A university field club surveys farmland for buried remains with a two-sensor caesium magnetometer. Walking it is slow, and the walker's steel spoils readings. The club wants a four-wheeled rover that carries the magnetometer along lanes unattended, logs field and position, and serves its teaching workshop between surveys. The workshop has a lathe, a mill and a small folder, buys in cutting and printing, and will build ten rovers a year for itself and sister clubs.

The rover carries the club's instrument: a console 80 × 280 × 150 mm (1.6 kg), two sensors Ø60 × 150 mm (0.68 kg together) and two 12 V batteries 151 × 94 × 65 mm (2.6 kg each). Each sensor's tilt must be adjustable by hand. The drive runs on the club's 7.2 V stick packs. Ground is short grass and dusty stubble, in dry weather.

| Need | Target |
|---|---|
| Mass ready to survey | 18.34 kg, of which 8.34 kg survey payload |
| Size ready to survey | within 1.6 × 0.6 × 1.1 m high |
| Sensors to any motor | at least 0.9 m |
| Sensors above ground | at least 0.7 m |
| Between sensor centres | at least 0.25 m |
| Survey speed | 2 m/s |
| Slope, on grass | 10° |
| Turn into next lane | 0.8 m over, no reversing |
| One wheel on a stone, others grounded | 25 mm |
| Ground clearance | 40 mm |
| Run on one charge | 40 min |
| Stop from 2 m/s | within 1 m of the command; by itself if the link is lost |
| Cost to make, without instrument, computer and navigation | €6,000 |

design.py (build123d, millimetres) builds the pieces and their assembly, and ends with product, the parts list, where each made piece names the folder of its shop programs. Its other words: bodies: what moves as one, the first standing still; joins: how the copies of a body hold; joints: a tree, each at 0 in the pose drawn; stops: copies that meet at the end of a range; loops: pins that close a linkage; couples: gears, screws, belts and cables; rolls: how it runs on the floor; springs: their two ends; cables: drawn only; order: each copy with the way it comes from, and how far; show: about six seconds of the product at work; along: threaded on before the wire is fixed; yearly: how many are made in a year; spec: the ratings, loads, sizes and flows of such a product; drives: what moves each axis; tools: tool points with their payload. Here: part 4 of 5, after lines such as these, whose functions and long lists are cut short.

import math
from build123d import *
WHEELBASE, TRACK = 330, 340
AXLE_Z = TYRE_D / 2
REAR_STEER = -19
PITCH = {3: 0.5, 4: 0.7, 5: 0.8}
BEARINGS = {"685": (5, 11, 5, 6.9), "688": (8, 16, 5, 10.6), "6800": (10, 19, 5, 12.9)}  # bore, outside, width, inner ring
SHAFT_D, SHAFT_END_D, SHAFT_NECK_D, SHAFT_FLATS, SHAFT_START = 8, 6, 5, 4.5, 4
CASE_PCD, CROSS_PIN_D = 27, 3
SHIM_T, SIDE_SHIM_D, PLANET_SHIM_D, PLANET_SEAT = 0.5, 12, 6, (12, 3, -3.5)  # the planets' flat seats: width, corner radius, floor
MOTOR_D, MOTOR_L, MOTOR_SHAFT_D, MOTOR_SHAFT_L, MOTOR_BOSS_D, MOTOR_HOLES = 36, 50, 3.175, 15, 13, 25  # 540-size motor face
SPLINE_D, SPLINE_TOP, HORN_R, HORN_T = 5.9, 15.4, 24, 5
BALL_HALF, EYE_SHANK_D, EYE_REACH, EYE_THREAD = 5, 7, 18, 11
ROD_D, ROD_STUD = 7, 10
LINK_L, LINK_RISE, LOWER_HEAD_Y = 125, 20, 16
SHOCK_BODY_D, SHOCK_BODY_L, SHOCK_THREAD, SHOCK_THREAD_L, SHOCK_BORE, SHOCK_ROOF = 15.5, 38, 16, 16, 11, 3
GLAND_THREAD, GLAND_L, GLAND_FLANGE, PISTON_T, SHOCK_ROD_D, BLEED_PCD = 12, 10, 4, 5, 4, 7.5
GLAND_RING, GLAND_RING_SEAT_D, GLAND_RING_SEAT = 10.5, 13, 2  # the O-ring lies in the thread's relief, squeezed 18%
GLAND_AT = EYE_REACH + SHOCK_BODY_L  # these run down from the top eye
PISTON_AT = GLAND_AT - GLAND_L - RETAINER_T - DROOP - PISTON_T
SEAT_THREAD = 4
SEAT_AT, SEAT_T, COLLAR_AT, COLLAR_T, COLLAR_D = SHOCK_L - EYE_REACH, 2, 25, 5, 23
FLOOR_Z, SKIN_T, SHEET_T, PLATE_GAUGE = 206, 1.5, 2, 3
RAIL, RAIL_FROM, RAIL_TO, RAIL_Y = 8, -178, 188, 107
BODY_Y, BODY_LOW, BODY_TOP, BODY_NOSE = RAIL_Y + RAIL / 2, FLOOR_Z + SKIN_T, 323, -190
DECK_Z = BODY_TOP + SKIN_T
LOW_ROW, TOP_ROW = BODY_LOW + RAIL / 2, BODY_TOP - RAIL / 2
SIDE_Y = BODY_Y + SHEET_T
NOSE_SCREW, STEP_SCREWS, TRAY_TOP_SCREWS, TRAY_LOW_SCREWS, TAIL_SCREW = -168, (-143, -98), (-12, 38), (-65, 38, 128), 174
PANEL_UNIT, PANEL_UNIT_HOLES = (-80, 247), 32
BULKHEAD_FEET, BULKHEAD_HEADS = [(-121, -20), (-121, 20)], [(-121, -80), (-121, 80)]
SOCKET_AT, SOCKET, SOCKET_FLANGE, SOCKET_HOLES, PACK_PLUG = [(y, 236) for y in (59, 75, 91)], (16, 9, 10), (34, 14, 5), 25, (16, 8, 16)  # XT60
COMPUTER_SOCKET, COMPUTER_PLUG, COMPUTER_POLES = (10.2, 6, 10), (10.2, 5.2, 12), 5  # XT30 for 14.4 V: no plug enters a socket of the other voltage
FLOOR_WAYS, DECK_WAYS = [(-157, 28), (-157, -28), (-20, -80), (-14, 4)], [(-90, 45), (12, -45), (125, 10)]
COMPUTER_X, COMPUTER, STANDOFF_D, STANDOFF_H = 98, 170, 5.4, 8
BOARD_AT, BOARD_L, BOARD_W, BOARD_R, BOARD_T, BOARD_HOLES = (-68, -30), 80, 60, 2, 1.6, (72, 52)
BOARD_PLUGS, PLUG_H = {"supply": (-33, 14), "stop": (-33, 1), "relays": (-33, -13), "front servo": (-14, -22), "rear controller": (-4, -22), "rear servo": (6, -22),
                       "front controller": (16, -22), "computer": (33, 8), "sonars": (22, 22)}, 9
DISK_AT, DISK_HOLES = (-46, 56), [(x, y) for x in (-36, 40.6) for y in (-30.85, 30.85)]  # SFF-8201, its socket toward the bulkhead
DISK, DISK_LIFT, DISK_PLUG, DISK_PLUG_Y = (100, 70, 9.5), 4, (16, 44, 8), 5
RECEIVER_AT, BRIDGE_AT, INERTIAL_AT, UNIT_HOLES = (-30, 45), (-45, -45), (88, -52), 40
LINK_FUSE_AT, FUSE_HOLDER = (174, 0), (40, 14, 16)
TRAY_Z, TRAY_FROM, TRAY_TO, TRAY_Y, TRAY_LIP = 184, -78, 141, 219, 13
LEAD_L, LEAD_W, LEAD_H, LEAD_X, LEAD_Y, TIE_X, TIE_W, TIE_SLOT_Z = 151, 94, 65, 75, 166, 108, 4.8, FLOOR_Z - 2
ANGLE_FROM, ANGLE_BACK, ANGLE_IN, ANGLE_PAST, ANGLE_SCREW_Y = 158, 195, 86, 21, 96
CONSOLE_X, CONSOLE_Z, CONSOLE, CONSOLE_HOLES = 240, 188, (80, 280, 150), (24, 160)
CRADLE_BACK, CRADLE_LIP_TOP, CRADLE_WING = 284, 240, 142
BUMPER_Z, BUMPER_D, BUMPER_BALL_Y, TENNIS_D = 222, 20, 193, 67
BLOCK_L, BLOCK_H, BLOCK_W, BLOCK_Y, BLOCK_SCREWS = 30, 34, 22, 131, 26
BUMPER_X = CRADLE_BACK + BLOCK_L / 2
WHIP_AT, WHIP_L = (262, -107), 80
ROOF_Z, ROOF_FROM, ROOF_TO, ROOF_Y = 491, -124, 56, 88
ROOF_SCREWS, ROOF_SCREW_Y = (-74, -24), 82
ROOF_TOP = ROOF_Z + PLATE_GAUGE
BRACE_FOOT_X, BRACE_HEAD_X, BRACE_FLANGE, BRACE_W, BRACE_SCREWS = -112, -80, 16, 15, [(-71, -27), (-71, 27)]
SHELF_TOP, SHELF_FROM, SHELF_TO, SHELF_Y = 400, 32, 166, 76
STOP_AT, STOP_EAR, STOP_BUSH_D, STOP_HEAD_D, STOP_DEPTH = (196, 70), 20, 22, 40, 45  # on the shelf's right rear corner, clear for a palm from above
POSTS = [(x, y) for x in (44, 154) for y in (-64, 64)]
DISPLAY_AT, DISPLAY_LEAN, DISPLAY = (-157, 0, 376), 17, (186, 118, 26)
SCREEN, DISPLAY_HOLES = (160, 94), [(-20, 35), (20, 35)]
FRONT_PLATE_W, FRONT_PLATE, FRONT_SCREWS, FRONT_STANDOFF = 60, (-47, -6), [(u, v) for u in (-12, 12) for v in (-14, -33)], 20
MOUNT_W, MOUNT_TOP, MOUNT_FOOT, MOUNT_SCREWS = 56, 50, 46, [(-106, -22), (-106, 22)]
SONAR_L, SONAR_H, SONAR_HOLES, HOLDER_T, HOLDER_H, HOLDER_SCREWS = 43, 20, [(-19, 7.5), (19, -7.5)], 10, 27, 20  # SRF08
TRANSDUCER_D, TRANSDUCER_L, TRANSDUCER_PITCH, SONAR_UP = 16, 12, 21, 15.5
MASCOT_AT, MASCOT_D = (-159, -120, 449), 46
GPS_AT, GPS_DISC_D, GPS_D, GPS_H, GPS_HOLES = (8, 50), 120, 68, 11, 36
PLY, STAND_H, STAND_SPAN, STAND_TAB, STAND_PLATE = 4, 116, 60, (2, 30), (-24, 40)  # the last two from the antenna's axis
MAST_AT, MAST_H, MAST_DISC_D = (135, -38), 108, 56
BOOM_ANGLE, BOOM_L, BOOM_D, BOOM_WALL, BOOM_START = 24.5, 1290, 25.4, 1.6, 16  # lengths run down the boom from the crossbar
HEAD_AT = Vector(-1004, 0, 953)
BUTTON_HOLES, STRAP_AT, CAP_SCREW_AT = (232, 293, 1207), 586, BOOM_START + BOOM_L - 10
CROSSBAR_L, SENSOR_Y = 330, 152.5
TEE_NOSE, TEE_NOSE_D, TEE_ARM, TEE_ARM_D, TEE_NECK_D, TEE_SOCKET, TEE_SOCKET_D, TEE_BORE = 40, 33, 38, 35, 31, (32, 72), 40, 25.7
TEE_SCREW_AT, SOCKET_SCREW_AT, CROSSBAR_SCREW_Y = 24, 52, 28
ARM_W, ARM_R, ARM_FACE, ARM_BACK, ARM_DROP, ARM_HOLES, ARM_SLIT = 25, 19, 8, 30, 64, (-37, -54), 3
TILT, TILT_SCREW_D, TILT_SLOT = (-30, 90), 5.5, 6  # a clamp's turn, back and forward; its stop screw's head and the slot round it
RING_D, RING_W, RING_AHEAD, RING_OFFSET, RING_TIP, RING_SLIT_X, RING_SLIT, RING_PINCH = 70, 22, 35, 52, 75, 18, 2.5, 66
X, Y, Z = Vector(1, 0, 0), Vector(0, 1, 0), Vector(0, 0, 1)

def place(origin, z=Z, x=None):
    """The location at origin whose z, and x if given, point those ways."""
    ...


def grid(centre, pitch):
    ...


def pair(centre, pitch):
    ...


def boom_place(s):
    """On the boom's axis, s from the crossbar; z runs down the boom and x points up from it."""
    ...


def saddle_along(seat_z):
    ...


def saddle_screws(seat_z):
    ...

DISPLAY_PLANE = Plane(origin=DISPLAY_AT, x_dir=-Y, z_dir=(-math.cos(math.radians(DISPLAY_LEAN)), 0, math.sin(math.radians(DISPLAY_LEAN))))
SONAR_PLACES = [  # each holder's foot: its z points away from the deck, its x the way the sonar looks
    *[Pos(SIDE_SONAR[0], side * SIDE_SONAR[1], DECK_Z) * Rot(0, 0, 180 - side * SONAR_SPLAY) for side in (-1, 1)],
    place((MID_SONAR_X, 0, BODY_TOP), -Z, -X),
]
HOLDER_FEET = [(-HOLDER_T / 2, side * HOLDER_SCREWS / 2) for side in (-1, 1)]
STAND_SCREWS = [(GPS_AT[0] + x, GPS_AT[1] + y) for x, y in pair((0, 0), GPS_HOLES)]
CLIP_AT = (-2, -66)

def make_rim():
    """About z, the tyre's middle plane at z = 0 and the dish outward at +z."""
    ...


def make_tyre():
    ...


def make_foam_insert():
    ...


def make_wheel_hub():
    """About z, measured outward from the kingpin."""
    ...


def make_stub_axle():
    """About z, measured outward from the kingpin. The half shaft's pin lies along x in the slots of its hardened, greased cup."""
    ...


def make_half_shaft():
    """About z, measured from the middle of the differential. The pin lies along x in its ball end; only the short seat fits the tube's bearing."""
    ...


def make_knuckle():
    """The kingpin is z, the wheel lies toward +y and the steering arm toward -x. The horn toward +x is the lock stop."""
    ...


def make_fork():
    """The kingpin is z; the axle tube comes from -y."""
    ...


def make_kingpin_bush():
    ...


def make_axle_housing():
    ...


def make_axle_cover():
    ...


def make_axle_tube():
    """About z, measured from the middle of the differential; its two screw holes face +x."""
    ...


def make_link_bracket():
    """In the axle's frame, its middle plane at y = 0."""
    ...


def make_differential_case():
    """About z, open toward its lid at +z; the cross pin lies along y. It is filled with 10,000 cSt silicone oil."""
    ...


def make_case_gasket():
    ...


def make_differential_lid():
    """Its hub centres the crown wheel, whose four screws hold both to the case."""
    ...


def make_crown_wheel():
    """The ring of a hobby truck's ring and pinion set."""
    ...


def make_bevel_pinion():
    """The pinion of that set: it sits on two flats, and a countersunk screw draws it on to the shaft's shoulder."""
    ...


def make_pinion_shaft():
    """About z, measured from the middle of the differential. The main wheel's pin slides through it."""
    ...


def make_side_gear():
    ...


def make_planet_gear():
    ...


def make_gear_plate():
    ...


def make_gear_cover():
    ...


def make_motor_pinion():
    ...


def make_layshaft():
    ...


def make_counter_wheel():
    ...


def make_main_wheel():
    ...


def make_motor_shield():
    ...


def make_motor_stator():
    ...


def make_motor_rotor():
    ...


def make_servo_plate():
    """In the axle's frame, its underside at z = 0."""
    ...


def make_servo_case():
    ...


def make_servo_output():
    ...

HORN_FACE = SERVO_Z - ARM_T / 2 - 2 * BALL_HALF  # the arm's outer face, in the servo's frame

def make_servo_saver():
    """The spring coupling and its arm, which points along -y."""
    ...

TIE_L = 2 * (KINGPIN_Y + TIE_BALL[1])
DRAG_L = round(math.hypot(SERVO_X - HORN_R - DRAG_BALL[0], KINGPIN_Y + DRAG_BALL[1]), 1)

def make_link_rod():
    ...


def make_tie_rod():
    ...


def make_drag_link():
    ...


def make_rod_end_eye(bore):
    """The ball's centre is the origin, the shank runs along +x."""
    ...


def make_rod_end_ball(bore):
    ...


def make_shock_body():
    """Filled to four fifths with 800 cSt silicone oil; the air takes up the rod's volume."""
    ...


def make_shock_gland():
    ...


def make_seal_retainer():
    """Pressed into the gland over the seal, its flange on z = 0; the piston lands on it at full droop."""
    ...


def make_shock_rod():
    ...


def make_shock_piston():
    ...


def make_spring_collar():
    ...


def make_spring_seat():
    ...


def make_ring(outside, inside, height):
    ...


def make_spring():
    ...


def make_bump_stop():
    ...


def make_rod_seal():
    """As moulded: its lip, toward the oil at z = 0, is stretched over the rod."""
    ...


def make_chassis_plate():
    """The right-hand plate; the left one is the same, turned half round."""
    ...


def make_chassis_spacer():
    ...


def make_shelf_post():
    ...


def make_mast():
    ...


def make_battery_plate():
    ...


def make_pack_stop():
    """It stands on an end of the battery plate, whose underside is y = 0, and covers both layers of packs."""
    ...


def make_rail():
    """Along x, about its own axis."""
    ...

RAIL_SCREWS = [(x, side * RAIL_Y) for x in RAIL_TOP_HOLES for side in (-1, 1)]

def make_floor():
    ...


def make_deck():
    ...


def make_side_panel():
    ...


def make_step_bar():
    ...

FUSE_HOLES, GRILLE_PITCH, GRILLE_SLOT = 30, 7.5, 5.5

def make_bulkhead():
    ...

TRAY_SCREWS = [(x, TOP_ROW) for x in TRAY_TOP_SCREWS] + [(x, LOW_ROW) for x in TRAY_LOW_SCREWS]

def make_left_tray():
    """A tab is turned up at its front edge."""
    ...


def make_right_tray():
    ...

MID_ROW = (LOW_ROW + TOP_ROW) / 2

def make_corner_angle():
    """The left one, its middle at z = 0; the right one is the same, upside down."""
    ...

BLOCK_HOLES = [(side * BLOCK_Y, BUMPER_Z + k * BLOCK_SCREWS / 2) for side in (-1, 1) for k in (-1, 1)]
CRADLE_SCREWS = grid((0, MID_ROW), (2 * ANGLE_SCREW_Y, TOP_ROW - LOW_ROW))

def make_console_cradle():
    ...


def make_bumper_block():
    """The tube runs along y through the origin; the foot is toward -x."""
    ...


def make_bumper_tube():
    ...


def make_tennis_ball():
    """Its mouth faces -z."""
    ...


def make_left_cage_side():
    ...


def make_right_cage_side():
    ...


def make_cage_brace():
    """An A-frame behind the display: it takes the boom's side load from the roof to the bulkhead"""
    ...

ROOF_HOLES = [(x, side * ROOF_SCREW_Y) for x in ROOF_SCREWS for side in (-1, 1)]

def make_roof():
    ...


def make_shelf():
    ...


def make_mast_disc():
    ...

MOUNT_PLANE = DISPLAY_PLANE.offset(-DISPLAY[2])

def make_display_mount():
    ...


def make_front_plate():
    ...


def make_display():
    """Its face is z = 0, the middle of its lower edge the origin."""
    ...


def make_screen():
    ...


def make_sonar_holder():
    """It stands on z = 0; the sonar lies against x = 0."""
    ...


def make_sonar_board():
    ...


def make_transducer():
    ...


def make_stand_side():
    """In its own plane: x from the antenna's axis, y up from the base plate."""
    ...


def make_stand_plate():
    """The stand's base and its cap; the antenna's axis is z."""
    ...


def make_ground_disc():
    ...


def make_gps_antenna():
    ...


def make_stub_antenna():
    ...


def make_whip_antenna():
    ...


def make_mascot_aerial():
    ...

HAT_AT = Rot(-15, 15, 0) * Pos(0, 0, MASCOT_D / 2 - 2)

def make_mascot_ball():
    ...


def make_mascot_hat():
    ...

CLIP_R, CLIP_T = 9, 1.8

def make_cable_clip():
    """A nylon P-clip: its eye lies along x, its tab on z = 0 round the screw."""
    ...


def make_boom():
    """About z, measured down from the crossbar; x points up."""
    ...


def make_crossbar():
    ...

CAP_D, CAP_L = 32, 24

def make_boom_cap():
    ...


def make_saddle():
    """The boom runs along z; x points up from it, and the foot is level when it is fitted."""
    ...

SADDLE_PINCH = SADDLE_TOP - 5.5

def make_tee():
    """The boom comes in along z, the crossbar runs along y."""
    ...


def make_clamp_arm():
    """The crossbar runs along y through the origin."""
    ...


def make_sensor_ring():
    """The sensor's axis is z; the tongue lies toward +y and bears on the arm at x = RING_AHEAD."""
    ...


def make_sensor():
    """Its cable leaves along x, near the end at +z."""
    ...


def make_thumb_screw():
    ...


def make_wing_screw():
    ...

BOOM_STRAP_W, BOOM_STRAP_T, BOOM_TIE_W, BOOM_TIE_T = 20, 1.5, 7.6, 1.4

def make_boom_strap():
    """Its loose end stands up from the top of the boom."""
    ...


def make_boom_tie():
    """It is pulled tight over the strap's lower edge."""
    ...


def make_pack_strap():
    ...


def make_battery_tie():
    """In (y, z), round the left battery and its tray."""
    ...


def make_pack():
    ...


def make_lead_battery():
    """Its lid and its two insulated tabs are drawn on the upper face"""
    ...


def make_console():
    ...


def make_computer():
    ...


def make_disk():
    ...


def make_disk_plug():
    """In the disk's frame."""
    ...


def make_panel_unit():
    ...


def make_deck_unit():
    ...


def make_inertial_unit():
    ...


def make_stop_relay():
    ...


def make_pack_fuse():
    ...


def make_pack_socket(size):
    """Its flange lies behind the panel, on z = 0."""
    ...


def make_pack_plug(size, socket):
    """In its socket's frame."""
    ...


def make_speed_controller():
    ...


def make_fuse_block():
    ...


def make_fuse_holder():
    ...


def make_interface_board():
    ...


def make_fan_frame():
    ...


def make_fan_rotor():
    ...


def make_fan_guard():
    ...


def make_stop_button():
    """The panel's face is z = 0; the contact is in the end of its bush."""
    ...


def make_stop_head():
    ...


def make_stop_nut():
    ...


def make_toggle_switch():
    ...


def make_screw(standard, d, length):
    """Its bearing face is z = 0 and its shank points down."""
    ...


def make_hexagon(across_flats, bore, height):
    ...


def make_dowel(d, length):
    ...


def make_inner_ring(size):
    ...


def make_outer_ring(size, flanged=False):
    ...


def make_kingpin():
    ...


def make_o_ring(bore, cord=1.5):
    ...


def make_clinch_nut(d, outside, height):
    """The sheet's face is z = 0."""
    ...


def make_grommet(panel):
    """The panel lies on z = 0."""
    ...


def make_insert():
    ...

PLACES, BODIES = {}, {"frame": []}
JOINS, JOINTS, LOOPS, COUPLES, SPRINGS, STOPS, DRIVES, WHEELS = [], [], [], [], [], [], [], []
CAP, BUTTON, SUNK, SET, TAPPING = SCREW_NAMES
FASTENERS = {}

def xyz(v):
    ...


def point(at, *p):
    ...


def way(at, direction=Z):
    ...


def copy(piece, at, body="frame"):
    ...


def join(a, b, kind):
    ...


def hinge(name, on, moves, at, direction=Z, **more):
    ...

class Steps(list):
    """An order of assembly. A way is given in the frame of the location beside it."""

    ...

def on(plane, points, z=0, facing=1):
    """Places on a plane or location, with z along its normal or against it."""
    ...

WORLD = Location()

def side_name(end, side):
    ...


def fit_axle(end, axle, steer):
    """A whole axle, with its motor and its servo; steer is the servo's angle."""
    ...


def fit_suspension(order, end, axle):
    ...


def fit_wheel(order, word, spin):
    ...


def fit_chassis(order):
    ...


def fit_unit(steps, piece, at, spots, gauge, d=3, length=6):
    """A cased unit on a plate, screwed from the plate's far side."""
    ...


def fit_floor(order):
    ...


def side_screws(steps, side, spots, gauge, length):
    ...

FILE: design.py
def fit_sides(order):
    for side, unit in ((-1, "Converter"), (1, "Radio modem")):
        steps, panel_y = Steps(), side * (BODY_Y + SHEET_T / 2) + SHEET_T / 2
        steps.fit("Side panel", place((0, panel_y, 0), -Y, X))
        fit_unit(steps, unit, place((PANEL_UNIT[0], side * BODY_Y, PANEL_UNIT[1]), -Y * side, X), grid((0, 0), (PANEL_UNIT_HOLES, PANEL_UNIT_HOLES)), SHEET_T)
        order.group(f"{side_name('front', side)} panel", steps, Y * side, 30)
        order.fit("Rail", Pos(0, side * RAIL_Y, TOP_ROW), Z, 15)
        side_screws(order, side, [(NOSE_SCREW, LOW_ROW), (NOSE_SCREW, TOP_ROW)], 0, 10)
        order.fit("Step bar", place((0, side * (SIDE_Y + PLATE_GAUGE / 2) + PLATE_GAUGE / 2, 0), -Y, X), -Z * side, 15)
        steps = Steps()
        angle = steps.fit("Corner angle", Pos(0, 0, MID_ROW) * Rot(90 + 90 * side, 0, 0))
        steps.clinch(4, [place((ANGLE_BACK - SHEET_T, side * ANGLE_SCREW_Y, z), -X) for z in (LOW_ROW, TOP_ROW)], angle)
        order.group(f"{side_name('front', side)} corner", steps, X, 40)
        order.fit("Left tray" if side < 0 else "Right tray", WORLD, Y * side, 30)
        side_screws(order, side, [(x, LOW_ROW) for x in STEP_SCREWS], PLATE_GAUGE, 12)
        side_screws(order, side, TRAY_SCREWS + [(TAIL_SCREW, LOW_ROW), (TAIL_SCREW, TOP_ROW)], SHEET_T, 12)


def fit_deck(order):
    steps = Steps()
    steps.fit("Deck", Pos(0, 0, BODY_TOP))
    steps.grommets("Skin grommet", on(WORLD, DECK_WAYS, BODY_TOP))
    for piece, at in (("GPS receiver", RECEIVER_AT), ("Wireless bridge", BRIDGE_AT)):
        fit_unit(steps, piece, Pos(*at, DECK_Z), pair((0, 0), UNIT_HOLES), SKIN_T)
    fit_unit(steps, "Fuse holder", Pos(*LINK_FUSE_AT, DECK_Z) * Rot(0, 0, 90), pair((0, 0), FUSE_HOLES), SKIN_T)
    steps.put([copy("Shelf post", at) for at in on(WORLD, POSTS, DECK_Z)], Z, 15)
    steps.screws(BUTTON, 4, 10, on(WORLD, POSTS, BODY_TOP, -1))
    for k, at in enumerate(SONAR_PLACES):
        sonar, face = Steps(), at * place((0, 0, SONAR_UP), X, Y)
        sonar.fit("Sonar holder", at)
        sonar.put([copy("Sonar board", face), *[copy("Sonar transducer", p) for p in on(face, pair((0, 0), TRANSDUCER_PITCH), BOARD_T)]], way(face), 15)
        sonar.screws(TAPPING, 2.9, 9.5, on(face, SONAR_HOLES, BOARD_T))
        steps.group(f"sonar {k + 1}", sonar, way(at), 15)
        steps.screws(TAPPING, 2.9, 9.5, on(at, HOLDER_FEET, -SKIN_T, -1))

    screen, behind = Steps(), -DISPLAY[2] - SHEET_T
    screen.clinch(3, on(WORLD, MOUNT_SCREWS, DECK_Z + SHEET_T), screen.fit("Display mount", WORLD))
    screen.put([copy("Hexagon standoff", at) for at in on(MOUNT_PLANE, FRONT_SCREWS)], DISPLAY_PLANE.z_dir, 25)
    screen.screws(BUTTON, 3, 8, on(DISPLAY_PLANE, FRONT_SCREWS, behind, -1))
    screen.fit("Front plate", MOUNT_PLANE.location * Pos(0, 0, FRONT_STANDOFF), Z, 15)
    screen.screws(BUTTON, 3, 8, on(MOUNT_PLANE, FRONT_SCREWS, FRONT_STANDOFF + SHEET_T))
    steps.group("display mount", screen, Z, 40)
    steps.screws(BUTTON, 3, 6, on(WORLD, MOUNT_SCREWS, BODY_TOP, -1))
    order.group("deck", steps, Z, 40)
    steps = Steps()
    steps.clinch(3, on(WORLD, BRACE_SCREWS, ROOF_Z - SHEET_T, -1), steps.fit("Cage brace", WORLD))
    order.group("brace", steps, path=[[0, 0, 35], [45, 0, 0], [0, 0, 150]])
    order.screws(BUTTON, 3, 8, on(WORLD, BULKHEAD_HEADS, DECK_Z + SHEET_T))
    order.put([copy("Display", DISPLAY_PLANE.location), copy("Screen", DISPLAY_PLANE.location)], DISPLAY_PLANE.z_dir, 15)
    order.screws(BUTTON, 4, 8, on(DISPLAY_PLANE, DISPLAY_HOLES, behind, -1))


def fit_saddle(steps, seat_z):
    saddle = steps.put([copy("Saddle", boom_place(saddle_along(seat_z)))], Z, 15)
    steps.screws(BUTTON, 4, 12, on(WORLD, saddle_screws(seat_z), seat_z - PLATE_GAUGE, -1))
    return saddle


def fit_cage(order):
    steps = Steps()
    steps.fit("Shelf", Pos(0, 0, SHELF_TOP - PLATE_GAUGE))
    saddles = [fit_saddle(steps, SHELF_TOP)]
    fit_unit(steps, "Inertial unit", Pos(*INERTIAL_AT, SHELF_TOP), pair((0, 0), UNIT_HOLES), PLATE_GAUGE, length=8)
    fit_unit(steps, "Mast", Pos(*MAST_AT, SHELF_TOP), [(0, 0)], PLATE_GAUGE, 4, 12)
    steps.fit("Mast disc", Pos(*MAST_AT, SHELF_TOP + MAST_H), Z, 10)
    steps.fit("Stub antenna", Pos(*MAST_AT, SHELF_TOP + MAST_H + SHEET_T), Z, 14)
    stop = Pos(*STOP_AT, SHELF_TOP)
    button = [copy("Stop button", stop), copy("Stop button head", stop, "stop button")]
    steps.put(button, Z, STOP_DEPTH + 4)
    steps.fit("Stop button ring", stop * Pos(0, 0, -PLATE_GAUGE - 4), -Z, STOP_DEPTH)
    JOINTS.append({"name": "stop button", "type": "slide", "on": "frame", "moves": "stop button", "at": xyz(stop.position), "axis": [0, 0, -1], "range": [0, 4], "holds_by": button})
    order.group("shelf", steps, Z, 30)
    order.screws(BUTTON, 4, 12, on(WORLD, POSTS, SHELF_TOP))
    for side, piece in ((-1, "Left cage side"), (1, "Right cage side")):
        steps = Steps()
        steps.clinch(3, on(WORLD, [(x, side * ROOF_SCREW_Y) for x in ROOF_SCREWS], ROOF_Z - SHEET_T, -1), steps.fit(piece, WORLD))
        order.group(piece.lower(), steps, path=[[0, 0, 16], [0, 40 * side, 0]])
    order.screws(BUTTON, 4, 10, on(WORLD, RAIL_SCREWS, DECK_Z + SHEET_T))

    steps = Steps()
    steps.fit("Roof", Pos(0, 0, ROOF_Z))
    saddles.append(fit_saddle(steps, ROOF_TOP))
    steps.fit("Cable clip", Pos(*CLIP_AT, ROOF_TOP), Z, 10)
    steps.screws(BUTTON, 3, 6, on(WORLD, [CLIP_AT], ROOF_TOP + CLIP_T))
    stand = Pos(*GPS_AT, ROOF_TOP)
    base = steps.fit("Stand plate", stand, Z, 10)
    steps.screws(BUTTON, 3, 8, on(WORLD, STAND_SCREWS, ROOF_TOP + PLY))
    legs = [steps.fit("Stand side", stand * place((0, side * (STAND_SPAN - PLY) / 2 + PLY / 2, PLY), -Y, X), Y, 10) for side in (-1, 1)]
    top, cap_at = Steps(), stand * Pos(0, 0, STAND_H)
    cap = top.fit("Stand plate", cap_at)
    top.fit("Ground disc", cap_at * Pos(0, 0, PLY), Z, 10)
    fit_unit(top, "GPS antenna", cap_at * Pos(0, 0, PLY + PLATE_GAUGE), pair((0, 0), GPS_HOLES), PLY + PLATE_GAUGE, length=12)
    steps.group("GPS antenna", top, Z, 15)
    for leg in legs:
        join(leg, base, "glue")
        join(leg, cap, "glue")
    order.group("roof", steps, Z, 30)
    order.screws(BUTTON, 3, 8, on(WORLD, ROOF_HOLES + BRACE_SCREWS, ROOF_TOP))

    foot = Pos(*MASCOT_AT[:2], DECK_Z)
    aerial = order.fit("Aerial", foot, Z, 12)
    order.fit("Locknut M3", foot * Pos(0, 0, -SKIN_T) * Rot(180, 0, 0), Z, 9)
    topper = [copy("Antenna ball", Pos(*MASCOT_AT)), copy("Antenna ball hat", Pos(*MASCOT_AT) * HAT_AT)]
    join(order.put(topper, Z, 30), aerial, "press")
    join(*topper, "glue")
    return saddles


def fit_payload(order):
    for side in (-1, 1):
        battery = order.fit("Lead battery", Pos(LEAD_X, side * LEAD_Y, TRAY_Z + SHEET_T), Z, 30)
        tie = order.put([copy("Battery tie", place((TIE_X, 0, 0), -X * side, -Y * side))], in_place="tied")
        join(tie, battery, "tie")
        join(tie, "Left tray-1" if side < 0 else "Right tray-1", "tie")
    steps, axis = Steps(), Pos(BUMPER_X, 0, BUMPER_Z)
    steps.fit("Console cradle", WORLD)
    steps.put([copy("Bumper block", axis * Pos(0, side * BLOCK_Y)) for side in (-1, 1)], X, 15)
    steps.screws(BUTTON, 3, 8, [place((CRADLE_BACK - SHEET_T, y, z), -X) for y, z in BLOCK_HOLES])
    order.group("cradle", steps, X, 40)
    order.screws(BUTTON, 4, 8, [place((ANGLE_BACK + SHEET_T, y, z), X) for y, z in CRADLE_SCREWS])
    tube = order.fit("Bumper tube", axis * Rot(90, 0, 0), Z, 380)
    order.screws(CAP, 4, 10, on(axis, [(0, -BLOCK_Y), (0, BLOCK_Y)], BUMPER_D / 2 + 10))
    for side in (-1, 1):
        join(order.fit("Tennis ball", axis * place((0, side * BUMPER_BALL_Y, 0), Y * side, X), Z, 70), tube, "glue")
    console = fit_unit(order, "Console", Pos(CONSOLE_X, 0, CONSOLE_Z), grid((0, 0), CONSOLE_HOLES), SHEET_T, 4, 8)
    join(order.fit("Whip antenna", Pos(*WHIP_AT, CONSOLE_Z + CONSOLE[2]), Z, 10), console, "glue")


SENSORS = {}


def fit_boom(order, saddles):
    root = boom_place(0)
    boom = order.fit("Boom", root, -Z, 300)
    for saddle, seat_z in zip(saddles, (SHELF_TOP, ROOF_TOP)):
        order.screws(CAP, 4, 16, [boom_place(saddle_along(seat_z)) * place((SADDLE_PINCH, 9, 0), Y)])
        join(saddle, boom, "clamp")
    order.fit("Boom cap", root, Z, 25)
    order.screws(TAPPING, 2.9, 9.5, [root * place((0, CAP_D / 2, CAP_SCREW_AT), Y)])
    join(strap := order.put([copy("Boom strap", boom_place(STRAP_AT))], in_place="tied"), boom, "tie")
    join(order.put([copy("Boom tie", boom_place(STRAP_AT + (BOOM_STRAP_W - BOOM_TIE_W) / 2))], in_place="tied"), strap, "tie")
    order.fit("Tee", root, -Z, 62)
    # nothing magnetic lies near the sensors: the head's screws and inserts are brass
    order.fit("Brass screw M3x10", root * place((-TEE_NECK_D / 2, 0, TEE_SCREW_AT), -X), Z, 12)
    order.fit("Brass screw M3x10", root * place((0, TEE_SOCKET_D / 2, SOCKET_SCREW_AT), Y), Z, 12)
    bar = order.fit("Crossbar", place(HEAD_AT, Y, -way(root, X)), Z, 220)
    order.fit("Brass screw M3x10", root * place((-TEE_ARM_D / 2, -CROSSBAR_SCREW_Y, 0), -X), Z, 12)
    # the left sensor lies level and can be swung upright about its wing screw; the arm's shoulder keys the right one upright
    for side, word, hole, tongue, cable_end in ((-1, "left", ARM_HOLES[1], Z, Y), (1, "right", ARM_HOLES[0], -Y, Z)):
        steps, body, hub = Steps(), f"{word} sensor", Pos(HEAD_AT + Y * side * SENSOR_Y)
        centre = point(hub, ARM_FACE - RING_AHEAD, 0, hole) - tongue * RING_OFFSET
        ring_at, SENSORS[word] = place(centre, X.cross(tongue), X), place(centre, cable_end, X)
        ring = steps.fit("Sensor ring", ring_at, body=body)
        inserts = [copy("Insert M4", ring_at * place((RING_AHEAD, y, 0), X), body) for y in (RING_OFFSET, RING_PINCH)]
        steps.put(inserts, X, 8)
        for insert in inserts:
            join(insert, ring, "press")
        join(ring, steps.fit("Sensor", SENSORS[word], Z, 140, body), "clamp")
        steps.fit("Thumb screw", ring_at * place((RING_SLIT_X - 12, RING_PINCH, 0), -X), Z, 32, body)
        carrier, pivot = f"{word} arm" if side < 0 else body, hub * place((ARM_BACK, 0, hole), X, cable_end)
        arm = steps.fit("Clamp arm", hub, X, 60, carrier)
        steps.fit("Wing screw", pivot, Z, 34, body)
        order.group(body, steps, Y * side, 80)
        stop = order.fit("Brass cap screw M3x6", root * place((BOOM_D / 2, -side * SENSOR_Y, 0), X), Z, 16)
        hinge(f"{word} sensor clamp", "frame", carrier, hub, Y, range=list(TILT), holds_by=[arm, bar])
        STOPS.extend([{"joint": f"{word} sensor clamp", "at": turn, "between": [arm, stop]} for turn in TILT])
        if side < 0:
            hinge(f"{word} sensor swivel", carrier, body, pivot, range=[-90, 90], holds_by=[ring, arm])


ORDER = Steps()
AXLES = {"front": Pos(-WHEELBASE / 2, 0, AXLE_Z), "rear": Pos(WHEELBASE / 2, 0, AXLE_Z) * Rot(0, 0, 180)}
HUBS = []
fit_chassis(ORDER)
for end_name, servo_angle in (("front", 0), ("rear", REAR_STEER)):
    first_joint = len(JOINTS)
    axle_steps, axle_hubs = fit_axle(end_name, AXLES[end_name], servo_angle)
    ORDER.group(f"{end_name} axle", axle_steps, -Z, 100)
    axle_joints = JOINTS[first_joint:]
    del JOINTS[first_joint:]
    fit_suspension(ORDER, end_name, AXLES[end_name])
    JOINTS.extend(axle_joints)
    HUBS += axle_hubs
fit_floor(ORDER)
fit_sides(ORDER)
fit_deck(ORDER)
SADDLES = fit_cage(ORDER)
fit_payload(ORDER)
for hub in HUBS:
    fit_wheel(ORDER, *hub)
fit_boom(ORDER, SADDLES)


def copies(piece, shape):
    return [at * shape for at in PLACES[piece]]


if __name__ == "__main__":
    assembly = Compound(children=[
        *copies("Rim", make_rim()),  # Rim
        *copies("Tyre", make_tyre()),  # Tyre
        *copies("Foam insert", make_foam_insert()),  # Foam insert
        *copies("Wheel hub", make_wheel_hub()),  # Wheel hub
        *copies("Stub axle", make_stub_axle()),  # Stub axle
        *copies("Half shaft", make_half_shaft()),  # Half shaft
        *copies("Knuckle", make_knuckle()),  # Knuckle
        *copies("Fork", make_fork()),  # Fork
        *copies("Kingpin bush", make_kingpin_bush()),  # Kingpin bush
        *copies("Axle housing", make_axle_housing()),  # Axle housing
        *copies("Axle cover", make_axle_cover()),  # Axle cover
        *copies("Axle tube", make_axle_tube()),  # Axle tube
        *copies("Link bracket", make_link_bracket()),  # Link bracket
        *copies("Differential case", make_differential_case()),  # Differential case
        *copies("Differential lid", make_differential_lid()),  # Differential lid
        *copies("Pinion shaft", make_pinion_shaft()),  # Pinion shaft
        *copies("Case gasket", make_case_gasket()),  # Case gasket
        *copies("Gear plate", make_gear_plate()),  # Gear plate
        *copies("Gear cover", make_gear_cover()),  # Gear cover
        *copies("Motor pinion", make_motor_pinion()),  # Motor pinion
        *copies("Layshaft", make_layshaft()),  # Layshaft
        *copies("Counter wheel", make_counter_wheel()),  # Counter wheel
        *copies("Main wheel", make_main_wheel()),  # Main wheel
        *copies("Motor shield", make_motor_shield()),  # Motor shield
        *copies("Servo plate", make_servo_plate()),  # Servo plate
        *copies("Link rod", make_link_rod()),  # Link rod
        *copies("Tie rod", make_tie_rod()),  # Tie rod
        *copies("Drag link", make_drag_link()),  # Drag link
        *copies("Shock body", make_shock_body()),  # Shock body
        *copies("Shock gland", make_shock_gland()),  # Shock gland
        *copies("Seal retainer", make_seal_retainer()),  # Seal retainer
        *copies("Shock rod", make_shock_rod()),  # Shock rod
        *copies("Shock piston", make_shock_piston()),  # Shock piston
        *copies("Spring collar", make_spring_collar()),  # Spring collar
        *copies("Spring seat", make_spring_seat()),  # Spring seat
        *copies("Spring", make_spring()),  # Spring
        *copies("Bump stop", make_bump_stop()),  # Bump stop
        *copies("Chassis plate", make_chassis_plate()),  # Chassis plate
        *copies("Chassis spacer", make_chassis_spacer()),  # Chassis spacer
        *copies("Battery plate", make_battery_plate()),  # Battery plate
        *copies("Pack stop", make_pack_stop()),  # Pack stop
        *copies("Rail", make_rail()),  # Rail
        *copies("Floor", make_floor()),  # Floor
        *copies("Deck", make_deck()),  # Deck
        *copies("Bulkhead", make_bulkhead()),  # Bulkhead
        *copies("Side panel", make_side_panel()),  # Side panel
        *copies("Step bar", make_step_bar()),  # Step bar
        *copies("Left tray", make_left_tray()),  # Left tray
        *copies("Right tray", make_right_tray()),  # Right tray
        *copies("Corner angle", make_corner_angle()),  # Corner angle
        *copies("Console cradle", make_console_cradle()),  # Console cradle
        *copies("Bumper block", make_bumper_block()),  # Bumper block
        *copies("Bumper tube", make_bumper_tube()),  # Bumper tube
        *copies("Left cage side", make_left_cage_side()),  # Left cage side
        *copies("Right cage side", make_right_cage_side()),  # Right cage side
        *copies("Cage brace", make_cage_brace()),  # Cage brace
        *copies("Roof", make_roof()),  # Roof
        *copies("Shelf", make_shelf()),  # Shelf
        *copies("Shelf post", make_shelf_post()),  # Shelf post
        *copies("Mast", make_mast()),  # Mast
        *copies("Mast disc", make_mast_disc()),  # Mast disc
        *copies("Display mount", make_display_mount()),  # Display mount
        *copies("Front plate", make_front_plate()),  # Front plate
        *copies("Sonar holder", make_sonar_holder()),  # Sonar holder
        *copies("Stand side", make_stand_side()),  # Stand side
        *copies("Stand plate", make_stand_plate()),  # Stand plate
        *copies("Ground disc", make_ground_disc()),  # Ground disc
        *copies("Interface board", make_interface_board()),  # Interface board
        *copies("Boom", make_boom()),  # Boom
        *copies("Crossbar", make_crossbar()),  # Crossbar
        *copies("Boom cap", make_boom_cap()),  # Boom cap
        *copies("Saddle", make_saddle()),  # Saddle
        *copies("Tee", make_tee()),  # Tee
        *copies("Clamp arm", make_clamp_arm()),  # Clamp arm
        *copies("Sensor ring", make_sensor_ring()),  # Sensor ring
        *copies("Crown wheel", make_crown_wheel()),  # Crown wheel
        *copies("Bevel pinion", make_bevel_pinion()),  # Bevel pinion
        *copies("Side gear", make_side_gear()),  # Side gear
        *copies("Planet gear", make_planet_gear()),  # Planet gear
        *copies("Side gear shim", make_ring(SIDE_SHIM_D, SHAFT_END_D + 0.1, SHIM_T)),  # Side gear shim
        *copies("Planet shim", make_ring(PLANET_SHIM_D, CROSS_PIN_D + 0.05, SHIM_T)),  # Planet shim
        *copies("Motor", make_motor_stator()),  # Motor
        *copies("Motor rotor", make_motor_rotor()),  # Motor rotor
        *copies("Servo", make_servo_case()),  # Servo
        *copies("Servo output", make_servo_output()),  # Servo output
        *copies("Servo saver", make_servo_saver()),  # Servo saver
        *copies("Rod end", make_rod_end_eye(3)),  # Rod end
        *copies("Rod end ball", make_rod_end_ball(3)),  # Rod end ball
        *copies("Shock eye", make_rod_end_eye(5)),  # Shock eye
        *copies("Shock eye ball", make_rod_end_ball(5)),  # Shock eye ball
        *copies("Rod seal", make_rod_seal()),  # Rod seal
        *copies("Kingpin", make_kingpin()),  # Kingpin
        *copies("Bearing F688 outer ring", make_outer_ring("688", flanged=True)),  # Bearing F688 outer ring
        *copies("Bearing F688 inner ring", make_inner_ring("688")),  # Bearing F688 inner ring
        *copies("Bearing 685 outer ring", make_outer_ring("685")),  # Bearing 685 outer ring
        *copies("Bearing 685 inner ring", make_inner_ring("685")),  # Bearing 685 inner ring
        *copies("Bearing 688 outer ring", make_outer_ring("688")),  # Bearing 688 outer ring
        *copies("Bearing 688 inner ring", make_inner_ring("688")),  # Bearing 688 inner ring
        *copies("Bearing 6800 outer ring", make_outer_ring("6800")),  # Bearing 6800 outer ring
        *copies("Bearing 6800 inner ring", make_inner_ring("6800")),  # Bearing 6800 inner ring
        *copies("Output O-ring", make_o_ring(SHAFT_END_D)),  # Output O-ring
        *copies("Gland O-ring", make_o_ring(GLAND_RING)),  # Gland O-ring
        *copies("NiMH pack", make_pack()),  # NiMH pack
        *copies("Drive fuse", make_pack_fuse()),  # Drive fuse
        *copies("Computer fuse", make_pack_fuse()),  # Computer fuse
        *copies("Pack socket", make_pack_socket(SOCKET)),  # Pack socket
        *copies("Pack plug", make_pack_plug(PACK_PLUG, SOCKET)),  # Pack plug
        *copies("Computer socket", make_pack_socket(COMPUTER_SOCKET)),  # Computer socket
        *copies("Computer plug", make_pack_plug(COMPUTER_PLUG, COMPUTER_SOCKET)),  # Computer plug
        *copies("Pack strap", make_pack_strap()),  # Pack strap
        *copies("Boom strap", make_boom_strap()),  # Boom strap
        *copies("Boom tie", make_boom_tie()),  # Boom tie
        *copies("Battery tie", make_battery_tie()),  # Battery tie
        *copies("Lead battery", make_lead_battery()),  # Lead battery
        *copies("Console", make_console()),  # Console
        *copies("Sensor", make_sensor()),  # Sensor
        *copies("Computer", make_computer()),  # Computer
        *copies("Disk", make_disk()),  # Disk
        *copies("Disk plug", make_disk_plug()),  # Disk plug
        *copies("Disk spacer", make_ring(7, 3.2, DISK_LIFT)),  # Disk spacer
        *copies("Speed controller", make_speed_controller()),  # Speed controller
        *copies("Converter", make_panel_unit()),  # Converter
        *copies("Radio modem", make_panel_unit()),  # Radio modem
        *copies("GPS receiver", make_deck_unit()),  # GPS receiver
        *copies("Wireless bridge", make_deck_unit()),  # Wireless bridge
        *copies("Inertial unit", make_inertial_unit()),  # Inertial unit
        *copies("Stop relay", make_stop_relay()),  # Stop relay
        *copies("Fuse block", make_fuse_block()),  # Fuse block
        *copies("Fuse holder", make_fuse_holder()),  # Fuse holder
        *copies("Toggle switch", make_toggle_switch()),  # Toggle switch
        *copies("Switch nut", make_hexagon(10, 6, 3)),  # Switch nut
        *copies("Stop button", make_stop_button()),  # Stop button
        *copies("Stop button head", make_stop_head()),  # Stop button head
        *copies("Stop button ring", make_stop_nut()),  # Stop button ring
        *copies("Fan", make_fan_frame()),  # Fan
        *copies("Fan rotor", make_fan_rotor()),  # Fan rotor
        *copies("Fan guard", make_fan_guard()),  # Fan guard
        *copies("Display", make_display()),  # Display
        *copies("Screen", make_screen()),  # Screen
        *copies("Sonar board", make_sonar_board()),  # Sonar board
        *copies("Sonar transducer", make_transducer()),  # Sonar transducer
        *copies("GPS antenna", make_gps_antenna()),  # GPS antenna
        *copies("Stub antenna", make_stub_antenna()),  # Stub antenna
        *copies("Whip antenna", make_whip_antenna()),  # Whip antenna
        *copies("Aerial", make_mascot_aerial()),  # Aerial
        *copies("Antenna ball", make_mascot_ball()),  # Antenna ball
        *copies("Antenna ball hat", make_mascot_hat()),  # Antenna ball hat
        *copies("Tennis ball", make_tennis_ball()),  # Tennis ball
        *copies("Skin grommet", make_grommet(SKIN_T)),  # Skin grommet
        *copies("Bulkhead grommet", make_grommet(SHEET_T)),  # Bulkhead grommet
        *copies("Cable clip", make_cable_clip()),  # Cable clip
        *copies("Thumb screw", make_thumb_screw()),  # Thumb screw
        *copies("Wing screw", make_wing_screw()),  # Wing screw

        *copies("Brass screw M3x10", make_screw(BUTTON, 3, 10)),  # Brass screw M3x10
        *copies("Brass cap screw M3x6", make_screw(CAP, 3, 6)),  # Brass cap screw M3x6
        *copies("Hexagon standoff", make_hexagon(5.5, 3, FRONT_STANDOFF)),  # Hexagon standoff
        *copies("Clinch standoff", make_ring(STANDOFF_D, 3, STANDOFF_H)),  # Clinch standoff
        *copies("Clinch nut M3", make_clinch_nut(3, 6.3, 1.5)),  # Clinch nut M3
        *copies("Clinch nut M4", make_clinch_nut(4, 7.9, 2)),  # Clinch nut M4
        *copies("Insert M4", make_insert()),  # Insert M4
        *copies("Locknut M3", make_hexagon(5.5, 3, 4)),  # Locknut M3
        *copies("Locknut M5", make_hexagon(8, 5, 6.2)),  # Locknut M5
        *copies("Dowel pin 2.5x16", make_dowel(2.5, 16)),  # Dowel pin 2.5x16
        *copies("Dowel pin 3x32", make_dowel(3, 32)),  # Dowel pin 3x32
        *copies("Button screw M4x12", make_screw(BUTTON, 4, 12)),  # Button screw M4x12
        *copies("Button screw M4x8", make_screw(BUTTON, 4, 8)),  # Button screw M4x8
        *copies("Countersunk screw M3x10", make_screw(SUNK, 3, 10)),  # Countersunk screw M3x10
        *copies("Countersunk screw M3x8", make_screw(SUNK, 3, 8)),  # Countersunk screw M3x8
        *copies("Cap screw M4x20", make_screw(CAP, 4, 20)),  # Cap screw M4x20
        *copies("Cap screw M3x16", make_screw(CAP, 3, 16)),  # Cap screw M3x16
        *copies("Cap screw M3x12", make_screw(CAP, 3, 12)),  # Cap screw M3x12
        *copies("Set screw M3x3", make_screw(SET, 3, 3)),  # Set screw M3x3
        *copies("Cap screw M3x10", make_screw(CAP, 3, 10)),  # Cap screw M3x10
        *copies("Button screw M3x6", make_screw(BUTTON, 3, 6)),  # Button screw M3x6
        *copies("Button screw M3x8", make_screw(BUTTON, 3, 8)),  # Button screw M3x8
        *copies("Button screw M3x10", make_screw(BUTTON, 3, 10)),  # Button screw M3x10
        *copies("Button screw M3x14", make_screw(BUTTON, 3, 14)),  # Button screw M3x14
        *copies("Button screw M3x16", make_screw(BUTTON, 3, 16)),  # Button screw M3x16
        *copies("Button screw M3x20", make_screw(BUTTON, 3, 20)),  # Button screw M3x20
        *copies("Button screw M5x20", make_screw(BUTTON, 5, 20)),  # Button screw M5x20
        *copies("Button screw M4x10", make_screw(BUTTON, 4, 10)),  # Button screw M4x10
        *copies("Tapping screw 2.9x9.5", make_screw(TAPPING, 2.9, 9.5)),  # Tapping screw 2.9x9.5
        *copies("Button screw M3x12", make_screw(BUTTON, 3, 12)),  # Button screw M3x12
        *copies("Cap screw M4x10", make_screw(CAP, 4, 10)),  # Cap screw M4x10
        *copies("Cap screw M4x16", make_screw(CAP, 4, 16)),  # Cap screw M4x16
    ])


# ================================================================ The product


def thread(male, d, start, end, pitch=None):
    return {"male": male, "d": d, "pitch": pitch or PITCH[d], "from": xyz(start), "to": xyz(end)}


def along(male, d, start, end, pitch=None):
    return thread(male, d, (0, 0, start), (0, 0, end), pitch)


def tapped(spots, d=3, depth=7, z=0):
    return [thread(False, d, (*p, z), (*p, z + depth)) for p in spots]


def rod_threads(between_balls):
    half = between_balls / 2 - EYE_REACH
    return [along(True, 4, side * half, side * (half + ROD_STUD)) for side in (-1, 1)]


def made(material, finish, **more):
    return {"material": material, "finish": finish, **more}


def bought(name, material, finish, grams, **more):
    return {"bought": name, "material": material, "finish": finish, "grams": grams, **more}


BAR, SHEET, HARD = "aluminium 6061-T6", "aluminium 5052-H32", "aluminium 7075-T6"
BLACK, BRIGHT, RED = "#1b1c20 anodised aluminium", "aluminium", "#b81d24 anodised aluminium"
MOTOR = "sensored brushless motor 3650, 2700 rpm/V, 7.2 V, 25 A, 65 A peak"
SERVO = "steering servo 40 x 20 x 37, digital, steel gears, 7.2 V, 3.2 N m"
ROD_END = "hobby rod end M4, nylon eye with collared steel ball, bore 3"
SHOCK_EYE = "large-scale hobby shock eye M4, nylon eye with collared steel ball, bore 5"
SONAR = "ultrasonic range finder SRF08, I2C, 5 V"
MONITOR = "7 inch VGA touch monitor, 12 V 8 W"
STOP = "latching mushroom stop switch, 22 mm bush, 40 mm head, one opening contact, 10 A"
BLOWER = "axial fan 40 x 40 x 10, 12 V 1 W"
FLANGED = "flanged ball bearing F688-2RS, 8 x 16 x 5"
TOPPER = "foam antenna ball with hat"

PIECES = {
    "Rim": made("PA12", "white plastic"),
    "Tyre": made("rubber NR", "black rubber"),
    "Foam insert": made("foam", "grey foam"),
    "Wheel hub": made(BAR, BLACK),
    "Stub axle": made("alloy steel 42CrMo4", "blackened steel"),
    "Half shaft": made("alloy steel 42CrMo4", "steel"),
    "Knuckle": made(BAR, BLACK),
    "Fork": made(BAR, BLACK),
    "Kingpin bush": made("phosphor bronze", "bronze"),
    "Axle housing": made(BAR, BLACK),
    "Axle cover": made(BAR, BLACK),
    "Axle tube": made(BAR, BLACK),
    "Link bracket": made(BAR, BLACK),
    "Differential case": made(HARD, BRIGHT),
    "Differential lid": made(HARD, BRIGHT),
    "Pinion shaft": made("alloy steel 42CrMo4", "steel"),
    "Case gasket": made("card", "grey paper"),
    "Gear plate": made(BAR, BLACK),
    "Gear cover": made(BAR, BLACK),
    "Motor pinion": made("case-hardening steel 16MnCr5", "steel"),
    "Layshaft": made("alloy steel 42CrMo4", "steel"),
    "Counter wheel": made("case-hardening steel 16MnCr5", "steel"),
    "Main wheel": made("acetal (POM)", "white plastic"),
    "Motor shield": made("electrical steel M270-35A", "steel"),
    "Servo plate": made(SHEET, BLACK),
    "Link rod": made(HARD, RED, threads=rod_threads(LINK_L)),
    "Tie rod": made(HARD, BLACK, threads=rod_threads(TIE_L)),
    "Drag link": made(HARD, BLACK, threads=rod_threads(DRAG_L)),
    "Shock body": made(BAR, "#3a3c42 anodised aluminium", threads=[
        along(True, 4, EYE_REACH - ROD_STUD, EYE_REACH), along(True, SHOCK_THREAD, EYE_REACH, EYE_REACH + SHOCK_THREAD_L, 1), along(False, GLAND_THREAD, GLAND_AT - GLAND_RING_SEAT, GLAND_AT - GLAND_L - 1, 1)]),
    "Shock gland": made("brass C360", "brass", threads=[along(True, GLAND_THREAD, GLAND_AT - GLAND_L, GLAND_AT, 1)]),
    "Seal retainer": made("brass C360", "brass"),
    "Shock rod": made("stainless steel 303", "stainless steel", threads=[along(True, 3, PISTON_AT, PISTON_AT + PISTON_T), along(True, 4, SEAT_AT - SEAT_THREAD, SEAT_AT + ROD_STUD)]),
    "Shock piston": made("brass C360", "brass", threads=[along(False, 3, PISTON_AT, PISTON_AT + PISTON_T)]),
    "Spring collar": made(BAR, BRIGHT, threads=[along(False, SHOCK_THREAD, COLLAR_AT, COLLAR_AT + COLLAR_T, 1)]),
    "Spring seat": made(BAR, BRIGHT, threads=[along(False, 4, SEAT_AT - SEAT_THREAD, SEAT_AT)]),
    "Spring": made("stainless steel 304", "stainless steel"),
    "Bump stop": made("rubber NR", "black rubber"),
    "Chassis plate": made(SHEET, BLACK),
    "Chassis spacer": made(BAR, BLACK),
    "Battery plate": made(BAR, BLACK),
    "Pack stop": made(SHEET, BLACK),
    "Rail": made(BAR, BLACK),
    "Floor": made(SHEET, BLACK),
    "Deck": made(SHEET, BLACK),
    "Bulkhead": made(SHEET, BLACK),
    "Side panel": made("phenolic laminate", "#35373c plastic"),
    "Step bar": made(SHEET, BRIGHT),
    "Left tray": made(SHEET, BRIGHT),
    "Right tray": made(SHEET, BRIGHT),
    "Corner angle": made(SHEET, BRIGHT),
    "Console cradle": made(SHEET, BLACK),
    "Bumper block": made(BAR, RED),
    "Bumper tube": made(BAR, BLACK),
    "Left cage side": made(SHEET, BLACK),
    "Right cage side": made(SHEET, BLACK),
    "Cage brace": made(SHEET, BLACK),
    "Roof": made(SHEET, BLACK),
    "Shelf": made(SHEET, BLACK),
    "Shelf post": made(BAR, BLACK),
    "Mast": made(BAR, BRIGHT),
    "Mast disc": made(SHEET, BRIGHT),
    "Display mount": made(SHEET, BLACK),
    "Front plate": made(SHEET, BRIGHT),
    "Sonar holder": made("PA12", "#8c1c24 plastic"),
    "Stand side": made("plywood", "maple"),
    "Stand plate": made("plywood", "maple"),
    "Ground disc": made(SHEET, "white paint"),
    "Interface board": made("FR4", "green plastic"),
    "Boom": made(BAR, BRIGHT),
    "Crossbar": made(BAR, BRIGHT),
    "Boom cap": made("acetal (POM)", "white plastic"),
    "Saddle": made(BAR, BRIGHT),
    "Tee": made("PA12", "white plastic"),
    "Clamp arm": made("PA12", "#c4b297 plastic"),
    "Sensor ring": made("PA12", "#c4b297 plastic"),
}
for piece_name, entry in PIECES.items():
    entry["folder"] = piece_name.lower().replace(" ", "_")

PIECES |= {
    "Crown wheel": bought("hobby truck ring gear, module 1.25, 40 teeth, hardened, bore 16, four holes on 27", "steel", "blackened steel", 56),
    "Bevel pinion": bought("hobby truck bevel pinion, module 1.25, 14 teeth, hardened, bore 6 with flats 4.5", "steel", "blackened steel", 9),
    "Side gear": bought("differential side gear, module 1, 16 teeth, sintered and hardened, bore 6 with flats 4.5", "steel", "steel", 5),
    "Planet gear": bought("differential planet gear, module 1, 10 teeth, sintered and hardened, bore 3", "steel", "steel", 2),
    "Side gear shim": bought("hardened shim washer DIN 988, 6 x 12 x 0.5", "spring steel", "steel", 0.3),
    "Planet shim": bought("hardened shim washer DIN 988, 3 x 6 x 0.5", "spring steel", "steel", 0.1),
    "Motor": bought(MOTOR, "aluminium", "#4b2a8a anodised aluminium", 150, threads=tapped(pair((0, 0), MOTOR_HOLES), depth=-6)),
    "Motor rotor": bought(MOTOR, "steel", "steel", 35),
    "Servo": bought(SERVO, "pa6, glass-filled", "black plastic", 62),
    "Servo output": bought(SERVO, "brass", "brass", 3, threads=[along(False, 3, SPLINE_TOP, SPLINE_TOP - 6)]),
    "Servo saver": bought("spring servo saver, 25-tooth spline, 24 mm arm", "aluminium", BLACK, 5, threads=tapped([(0, -HORN_R)], depth=HORN_T, z=HORN_FACE - HORN_T)),
    "Rod end": bought(ROD_END, "pa6, glass-filled", "black plastic", 0.8, threads=[thread(False, 4, (EYE_REACH, 0, 0), (EYE_REACH - EYE_THREAD, 0, 0))]),
    "Rod end ball": bought(ROD_END, "stainless steel", "stainless steel", 1.8),
    "Shock eye": bought(SHOCK_EYE, "pa6, glass-filled", "black plastic", 1, threads=[thread(False, 4, (EYE_REACH, 0, 0), (EYE_REACH - EYE_THREAD, 0, 0))]),
    "Shock eye ball": bought(SHOCK_EYE, "stainless steel", "stainless steel", 3),
    "Rod seal": bought("rod seal 4 x 8 x 2.5, NBR", "rubber NBR", "black rubber", 0.1),
    "Kingpin": bought("shoulder screw 4 x 6, M3, 12.9", "alloy steel 12.9", "blackened steel", 1.7, threads=[along(True, 3, 0, -7)]),
    "Bearing F688 outer ring": bought(FLANGED, "bearing steel", "steel", 3),
    "Bearing F688 inner ring": bought(FLANGED, "bearing steel", "steel", 1.4),
    **{f"Bearing {size} {ring} ring": {"bought": f"BEARING {size}"} for size in BEARINGS for ring in ("outer", "inner")},
    "Output O-ring": {"bought": f"ORING {SHAFT_END_D}x1.5"},
    "Gland O-ring": {"bought": f"ORING {GLAND_RING}x1.5"},
    "NiMH pack": bought("NiMH stick pack, six sub-C cells, 7.2 V 3.3 Ah", "nickel cells in shrink sleeve", "#1d2430 plastic", 375),
    "Drive fuse": bought("covered screw-down fuse holder with a 40 A strip fuse, 32 V", "pa6", "red plastic", 10),
    "Computer fuse": bought("covered screw-down fuse holder with a 7.5 A fuse, 32 V", "pa6", "red plastic", 8),
    "Pack socket": bought("keyed two-pole panel connector XT60, 60 A", "pa6", "red plastic", 6, threads=tapped(pair((0, 0), SOCKET_HOLES), depth=SOCKET_FLANGE[2])),
    "Pack plug": bought("keyed two-pole cable plug XT60, shrouded, 60 A", "pa6", "red plastic", 4),
    "Computer socket": bought("keyed two-pole connector XT30 in a panel holder, 15 A", "pa6", "red plastic", 4, threads=tapped(pair((0, 0), SOCKET_HOLES), depth=SOCKET_FLANGE[2])),
    "Computer plug": bought("keyed two-pole cable plug XT30, shrouded, 15 A", "pa6", "red plastic", 1),
    "Pack strap": bought("hook-and-loop strap 10 x 350", "webbing", "black fabric", 3, flexible=True),
    "Boom strap": bought("hook-and-loop strap 20 x 150", "webbing", "black fabric", 3, flexible=True),
    "Boom tie": bought("cable tie 7.6 x 200, nylon", "pa6", "#efe6cf plastic", 2, flexible=True),
    "Battery tie": bought("cable tie 4.8 x 450, for bundles to 130 across, nylon, 220 N", "pa6", "black plastic", 2, flexible=True),
    "Lead battery": bought("sealed lead-acid battery 12 V 5 Ah, 151 x 94 x 65", "ABS", "#26262a plastic", 2600),
    "Console": bought("caesium magnetometer console, two channels, 24 V", "ABS", "#7d8892 plastic", 1600, threads=tapped(grid((0, 0), CONSOLE_HOLES), 4, 9)),
    "Sensor": bought("caesium vapour magnetometer sensor 60 x 150", "PVC", "white plastic", 320),
    "Computer": bought("Mini-ITX single-board computer, 1.6 GHz, 12 V 30 W, with heat sink", "FR4", "#1f5a36 plastic", 420),
    "Disk": bought("2.5 inch hard disk, 5 V 2 W", "aluminium", BRIGHT, 100, threads=tapped(DISK_HOLES, depth=3)),
    "Disk plug": bought("SATA data and power plug, 22 poles", "pbt, glass-filled", "black plastic", 6),
    "Disk spacer": bought("nylon spacer 7 x 3.2 x 4", "pa6", "white plastic", 0.15),
    "Speed controller": bought("sensored brushless speed controller, 7.2 V 80 A, with heat sink", "aluminium", "#55585e anodised aluminium", 80, threads=tapped(pair((0, 0), UNIT_HOLES))),
    "Converter": bought("DC converter, 10 to 18 V in, 12 V 5 A and 5 V 3 A out", "aluminium", BLACK, 90, threads=tapped(grid((0, 0), (PANEL_UNIT_HOLES, PANEL_UNIT_HOLES)))),
    "Radio modem": bought("900 MHz serial radio modem, 12 V 3 W", "aluminium", BLACK, 80, threads=tapped(grid((0, 0), (PANEL_UNIT_HOLES, PANEL_UNIT_HOLES)))),
    "GPS receiver": bought("differential GPS receiver, 12 V 2 W", "ABS", "dark grey plastic", 110, threads=tapped(pair((0, 0), UNIT_HOLES))),
    "Wireless bridge": bought("802.11g wireless adapter, 5 V 2 W", "ABS", "dark grey plastic", 70, threads=tapped(pair((0, 0), UNIT_HOLES))),
    "Inertial unit": bought("inertial navigation unit with a GPS input, RS-232, 12 V 1 W", "aluminium", "#7f93b8 plastic", 60, threads=tapped(pair((0, 0), UNIT_HOLES))),
    "Stop relay": bought("power relay, two changeover contacts of 80 A each, 6 V 0.3 A coil", "pa6", "black plastic", 85, threads=tapped(pair((0, 0), UNIT_HOLES))),
    "Fuse block": bought("covered two-pole distribution block, 150 A, with a 7.5 A blade fuse on one outlet", "pa6", "red plastic", 40, threads=tapped(pair((0, 0), FUSE_HOLES))),
    "Fuse holder": bought("screw-down blade fuse holder with a 3 A fuse, 32 V", "pa6", "black plastic", 12, threads=tapped(pair((0, 0), FUSE_HOLES))),
    "Toggle switch": bought("miniature toggle switch, two poles, 6 A 30 V", "pa6", "chrome", 6, threads=[along(True, 6, -SHEET_T, 6, 0.75)]),
    "Switch nut": {"bought": "ISO4035 M6x0.75"},
    "Stop button": bought(STOP, "pa6", "black plastic", 26, threads=[along(True, STOP_BUSH_D, -0.5, -STOP_DEPTH, 1)]),
    "Stop button head": bought(STOP, "pa6", "red plastic", 12),
    "Stop button ring": bought(STOP, "pa6", "grey plastic", 2, threads=[along(False, STOP_BUSH_D, 0, 4, 1)]),
    "Fan": bought(BLOWER, "pbt, glass-filled", "black plastic", 10),
    "Fan rotor": bought(BLOWER, "pbt, glass-filled", "dark grey plastic", 7),
    "Fan guard": bought("moulded guard for a 40 mm fan", "ABS", "black plastic", 2.5),
    "Display": bought(MONITOR, "ABS", "#9aa5b5 plastic", 380, threads=tapped(DISPLAY_HOLES, 4, 9, -DISPLAY[2])),
    "Screen": bought(MONITOR, "glass", "#0c0c10 plastic", 60),
    "Sonar board": bought(SONAR, "FR4", "#8c1c24 plastic", 5),
    "Sonar transducer": bought(SONAR, "aluminium", BRIGHT, 3),
    "GPS antenna": bought("active GPS patch antenna, 68 mm, through-hole mount", "ABS", "white plastic", 70, threads=tapped(pair((0, 0), GPS_HOLES))),
    "Stub antenna": bought("900 MHz stub antenna, M4 stud", "ABS", "grey plastic", 6, threads=[along(True, 4, 0, -10)]),
    "Whip antenna": bought("2.4 GHz whip antenna, adhesive foot", "ABS", "black plastic", 8),
    "Aerial": bought("rod aerial 125 mm, M3 stud", "stainless steel", "black paint", 10, threads=[along(True, 3, 0, -8)]),
    "Antenna ball": bought(TOPPER, "PS", "white plastic", 2),
    "Antenna ball hat": bought(TOPPER, "PS", "#f2d81e plastic", 2),
    "Tennis ball": bought("tennis ball, pierced", "rubber", "#d6ee2a felt", 57),
    "Skin grommet": bought("rubber grommet for a 25 mm hole, 25 x 19, 1.5 mm panel", "rubber", "black rubber", 2.8, flexible=True),
    "Bulkhead grommet": bought("rubber grommet for a 25 mm hole, 25 x 19, 2 mm panel", "rubber", "black rubber", 3, flexible=True),
    "Cable clip": bought("nylon P-clip 18 mm", "pa6", "white plastic", 2),
    "Thumb screw": bought("brass thumb screw M4 x 28, plastic head 13", "brass", "black plastic", 4, threads=[along(True, 4, 0, -28)]),
    "Wing screw": bought("brass wing screw M4 x 30, plastic wing 48", "brass", "#232c4a plastic", 7, threads=[along(True, 4, 0, -30)]),
    "Brass screw M3x10": bought("brass button head screw M3 x 10, non-magnetic", "brass", "brass", 0.8, threads=[along(True, 3, 0, -10)]),
    "Brass cap screw M3x6": bought("brass cap screw M3 x 6, non-magnetic", "brass", "brass", 0.9, threads=[along(True, 3, 0, -6)]),
    "Hexagon standoff": bought("brass pillar 20 long, tapped M3 through", "brass", "brass", 3.5, threads=[along(False, 3, 0, 10), along(False, 3, FRONT_STANDOFF, 10)]),
    "Clinch standoff": bought("self-clinching standoff M3 x 8, heavy body 5.4", "steel", "zinc steel", 1, threads=[along(False, 3, STANDOFF_H, 0)]),
    "Clinch nut M3": {"bought": "CLINCH M3"},
    "Clinch nut M4": {"bought": "CLINCH M4"},
    "Insert M4": {"bought": "INSERT M4x6"},
    "Locknut M3": {"bought": "ISO10511 M3"},
    "Locknut M5": {"bought": "ISO7040 M5"},
    "Dowel pin 2.5x16": bought("hardened dowel pin 2.5 m6 x 16, ISO 8734", "bearing steel", "steel", 0.6),
    "Dowel pin 3x32": bought("hardened dowel pin 3 m6 x 32, ISO 8734", "bearing steel", "steel", 1.8),
    **{piece: {"bought": f"{standard} {piece.split()[-1]}"} for piece, (standard, _, _) in FASTENERS.items()},
}

SHEATHS = {"red": "#e0222e plastic", "orange": "#f08a1c plastic", "black": "black rubber", "grey": "grey plastic"}


def cable(d, finish, start, *points, shift=(0, 0, 0)):
    """start is the way it leaves its first terminal, the last of points the way it enters its second; a point on a moving body names it."""
    *points, end = points
    bodies = [p[0] if isinstance(p[0], str) else "frame" for p in points]
    spots = [Vector(*p[-3:]) + Vector(shift) for p in points]
    ways = [start, *[(b - a).normalized() + (c - b).normalized() for a, b, c in zip(spots, spots[1:], spots[2:])], end]
    return [{"d": d, "finish": SHEATHS[finish], "through": [[body, xyz(p), xyz(w.normalized())] for body, p, w in zip(bodies, spots, ways)]}]


def leads(d, apart, *route):
    """A red and a black lead side by side."""
    return cable(d, "red", *route, shift=apart * (d / 2 + 0.1)) + cable(d, "black", *route, shift=apart * (-d / 2 - 0.1))


def board_plug(name):
    """Where the lead stands on a plug of the interface board."""
    return (BOARD_AT[0] + BOARD_PLUGS[name][0], BOARD_AT[1] + BOARD_PLUGS[name][1], FLOOR_Z + STANDOFF_H + BOARD_T + PLUG_H)


PHASES = ((-1, "red"), (0, "orange"), (1, "red"))


def phases(apart, *route):
    """Three phase leads side by side."""
    return [lead for k, finish in PHASES for lead in cable(POWER_D, finish, *route, shift=apart * (4 * k))]
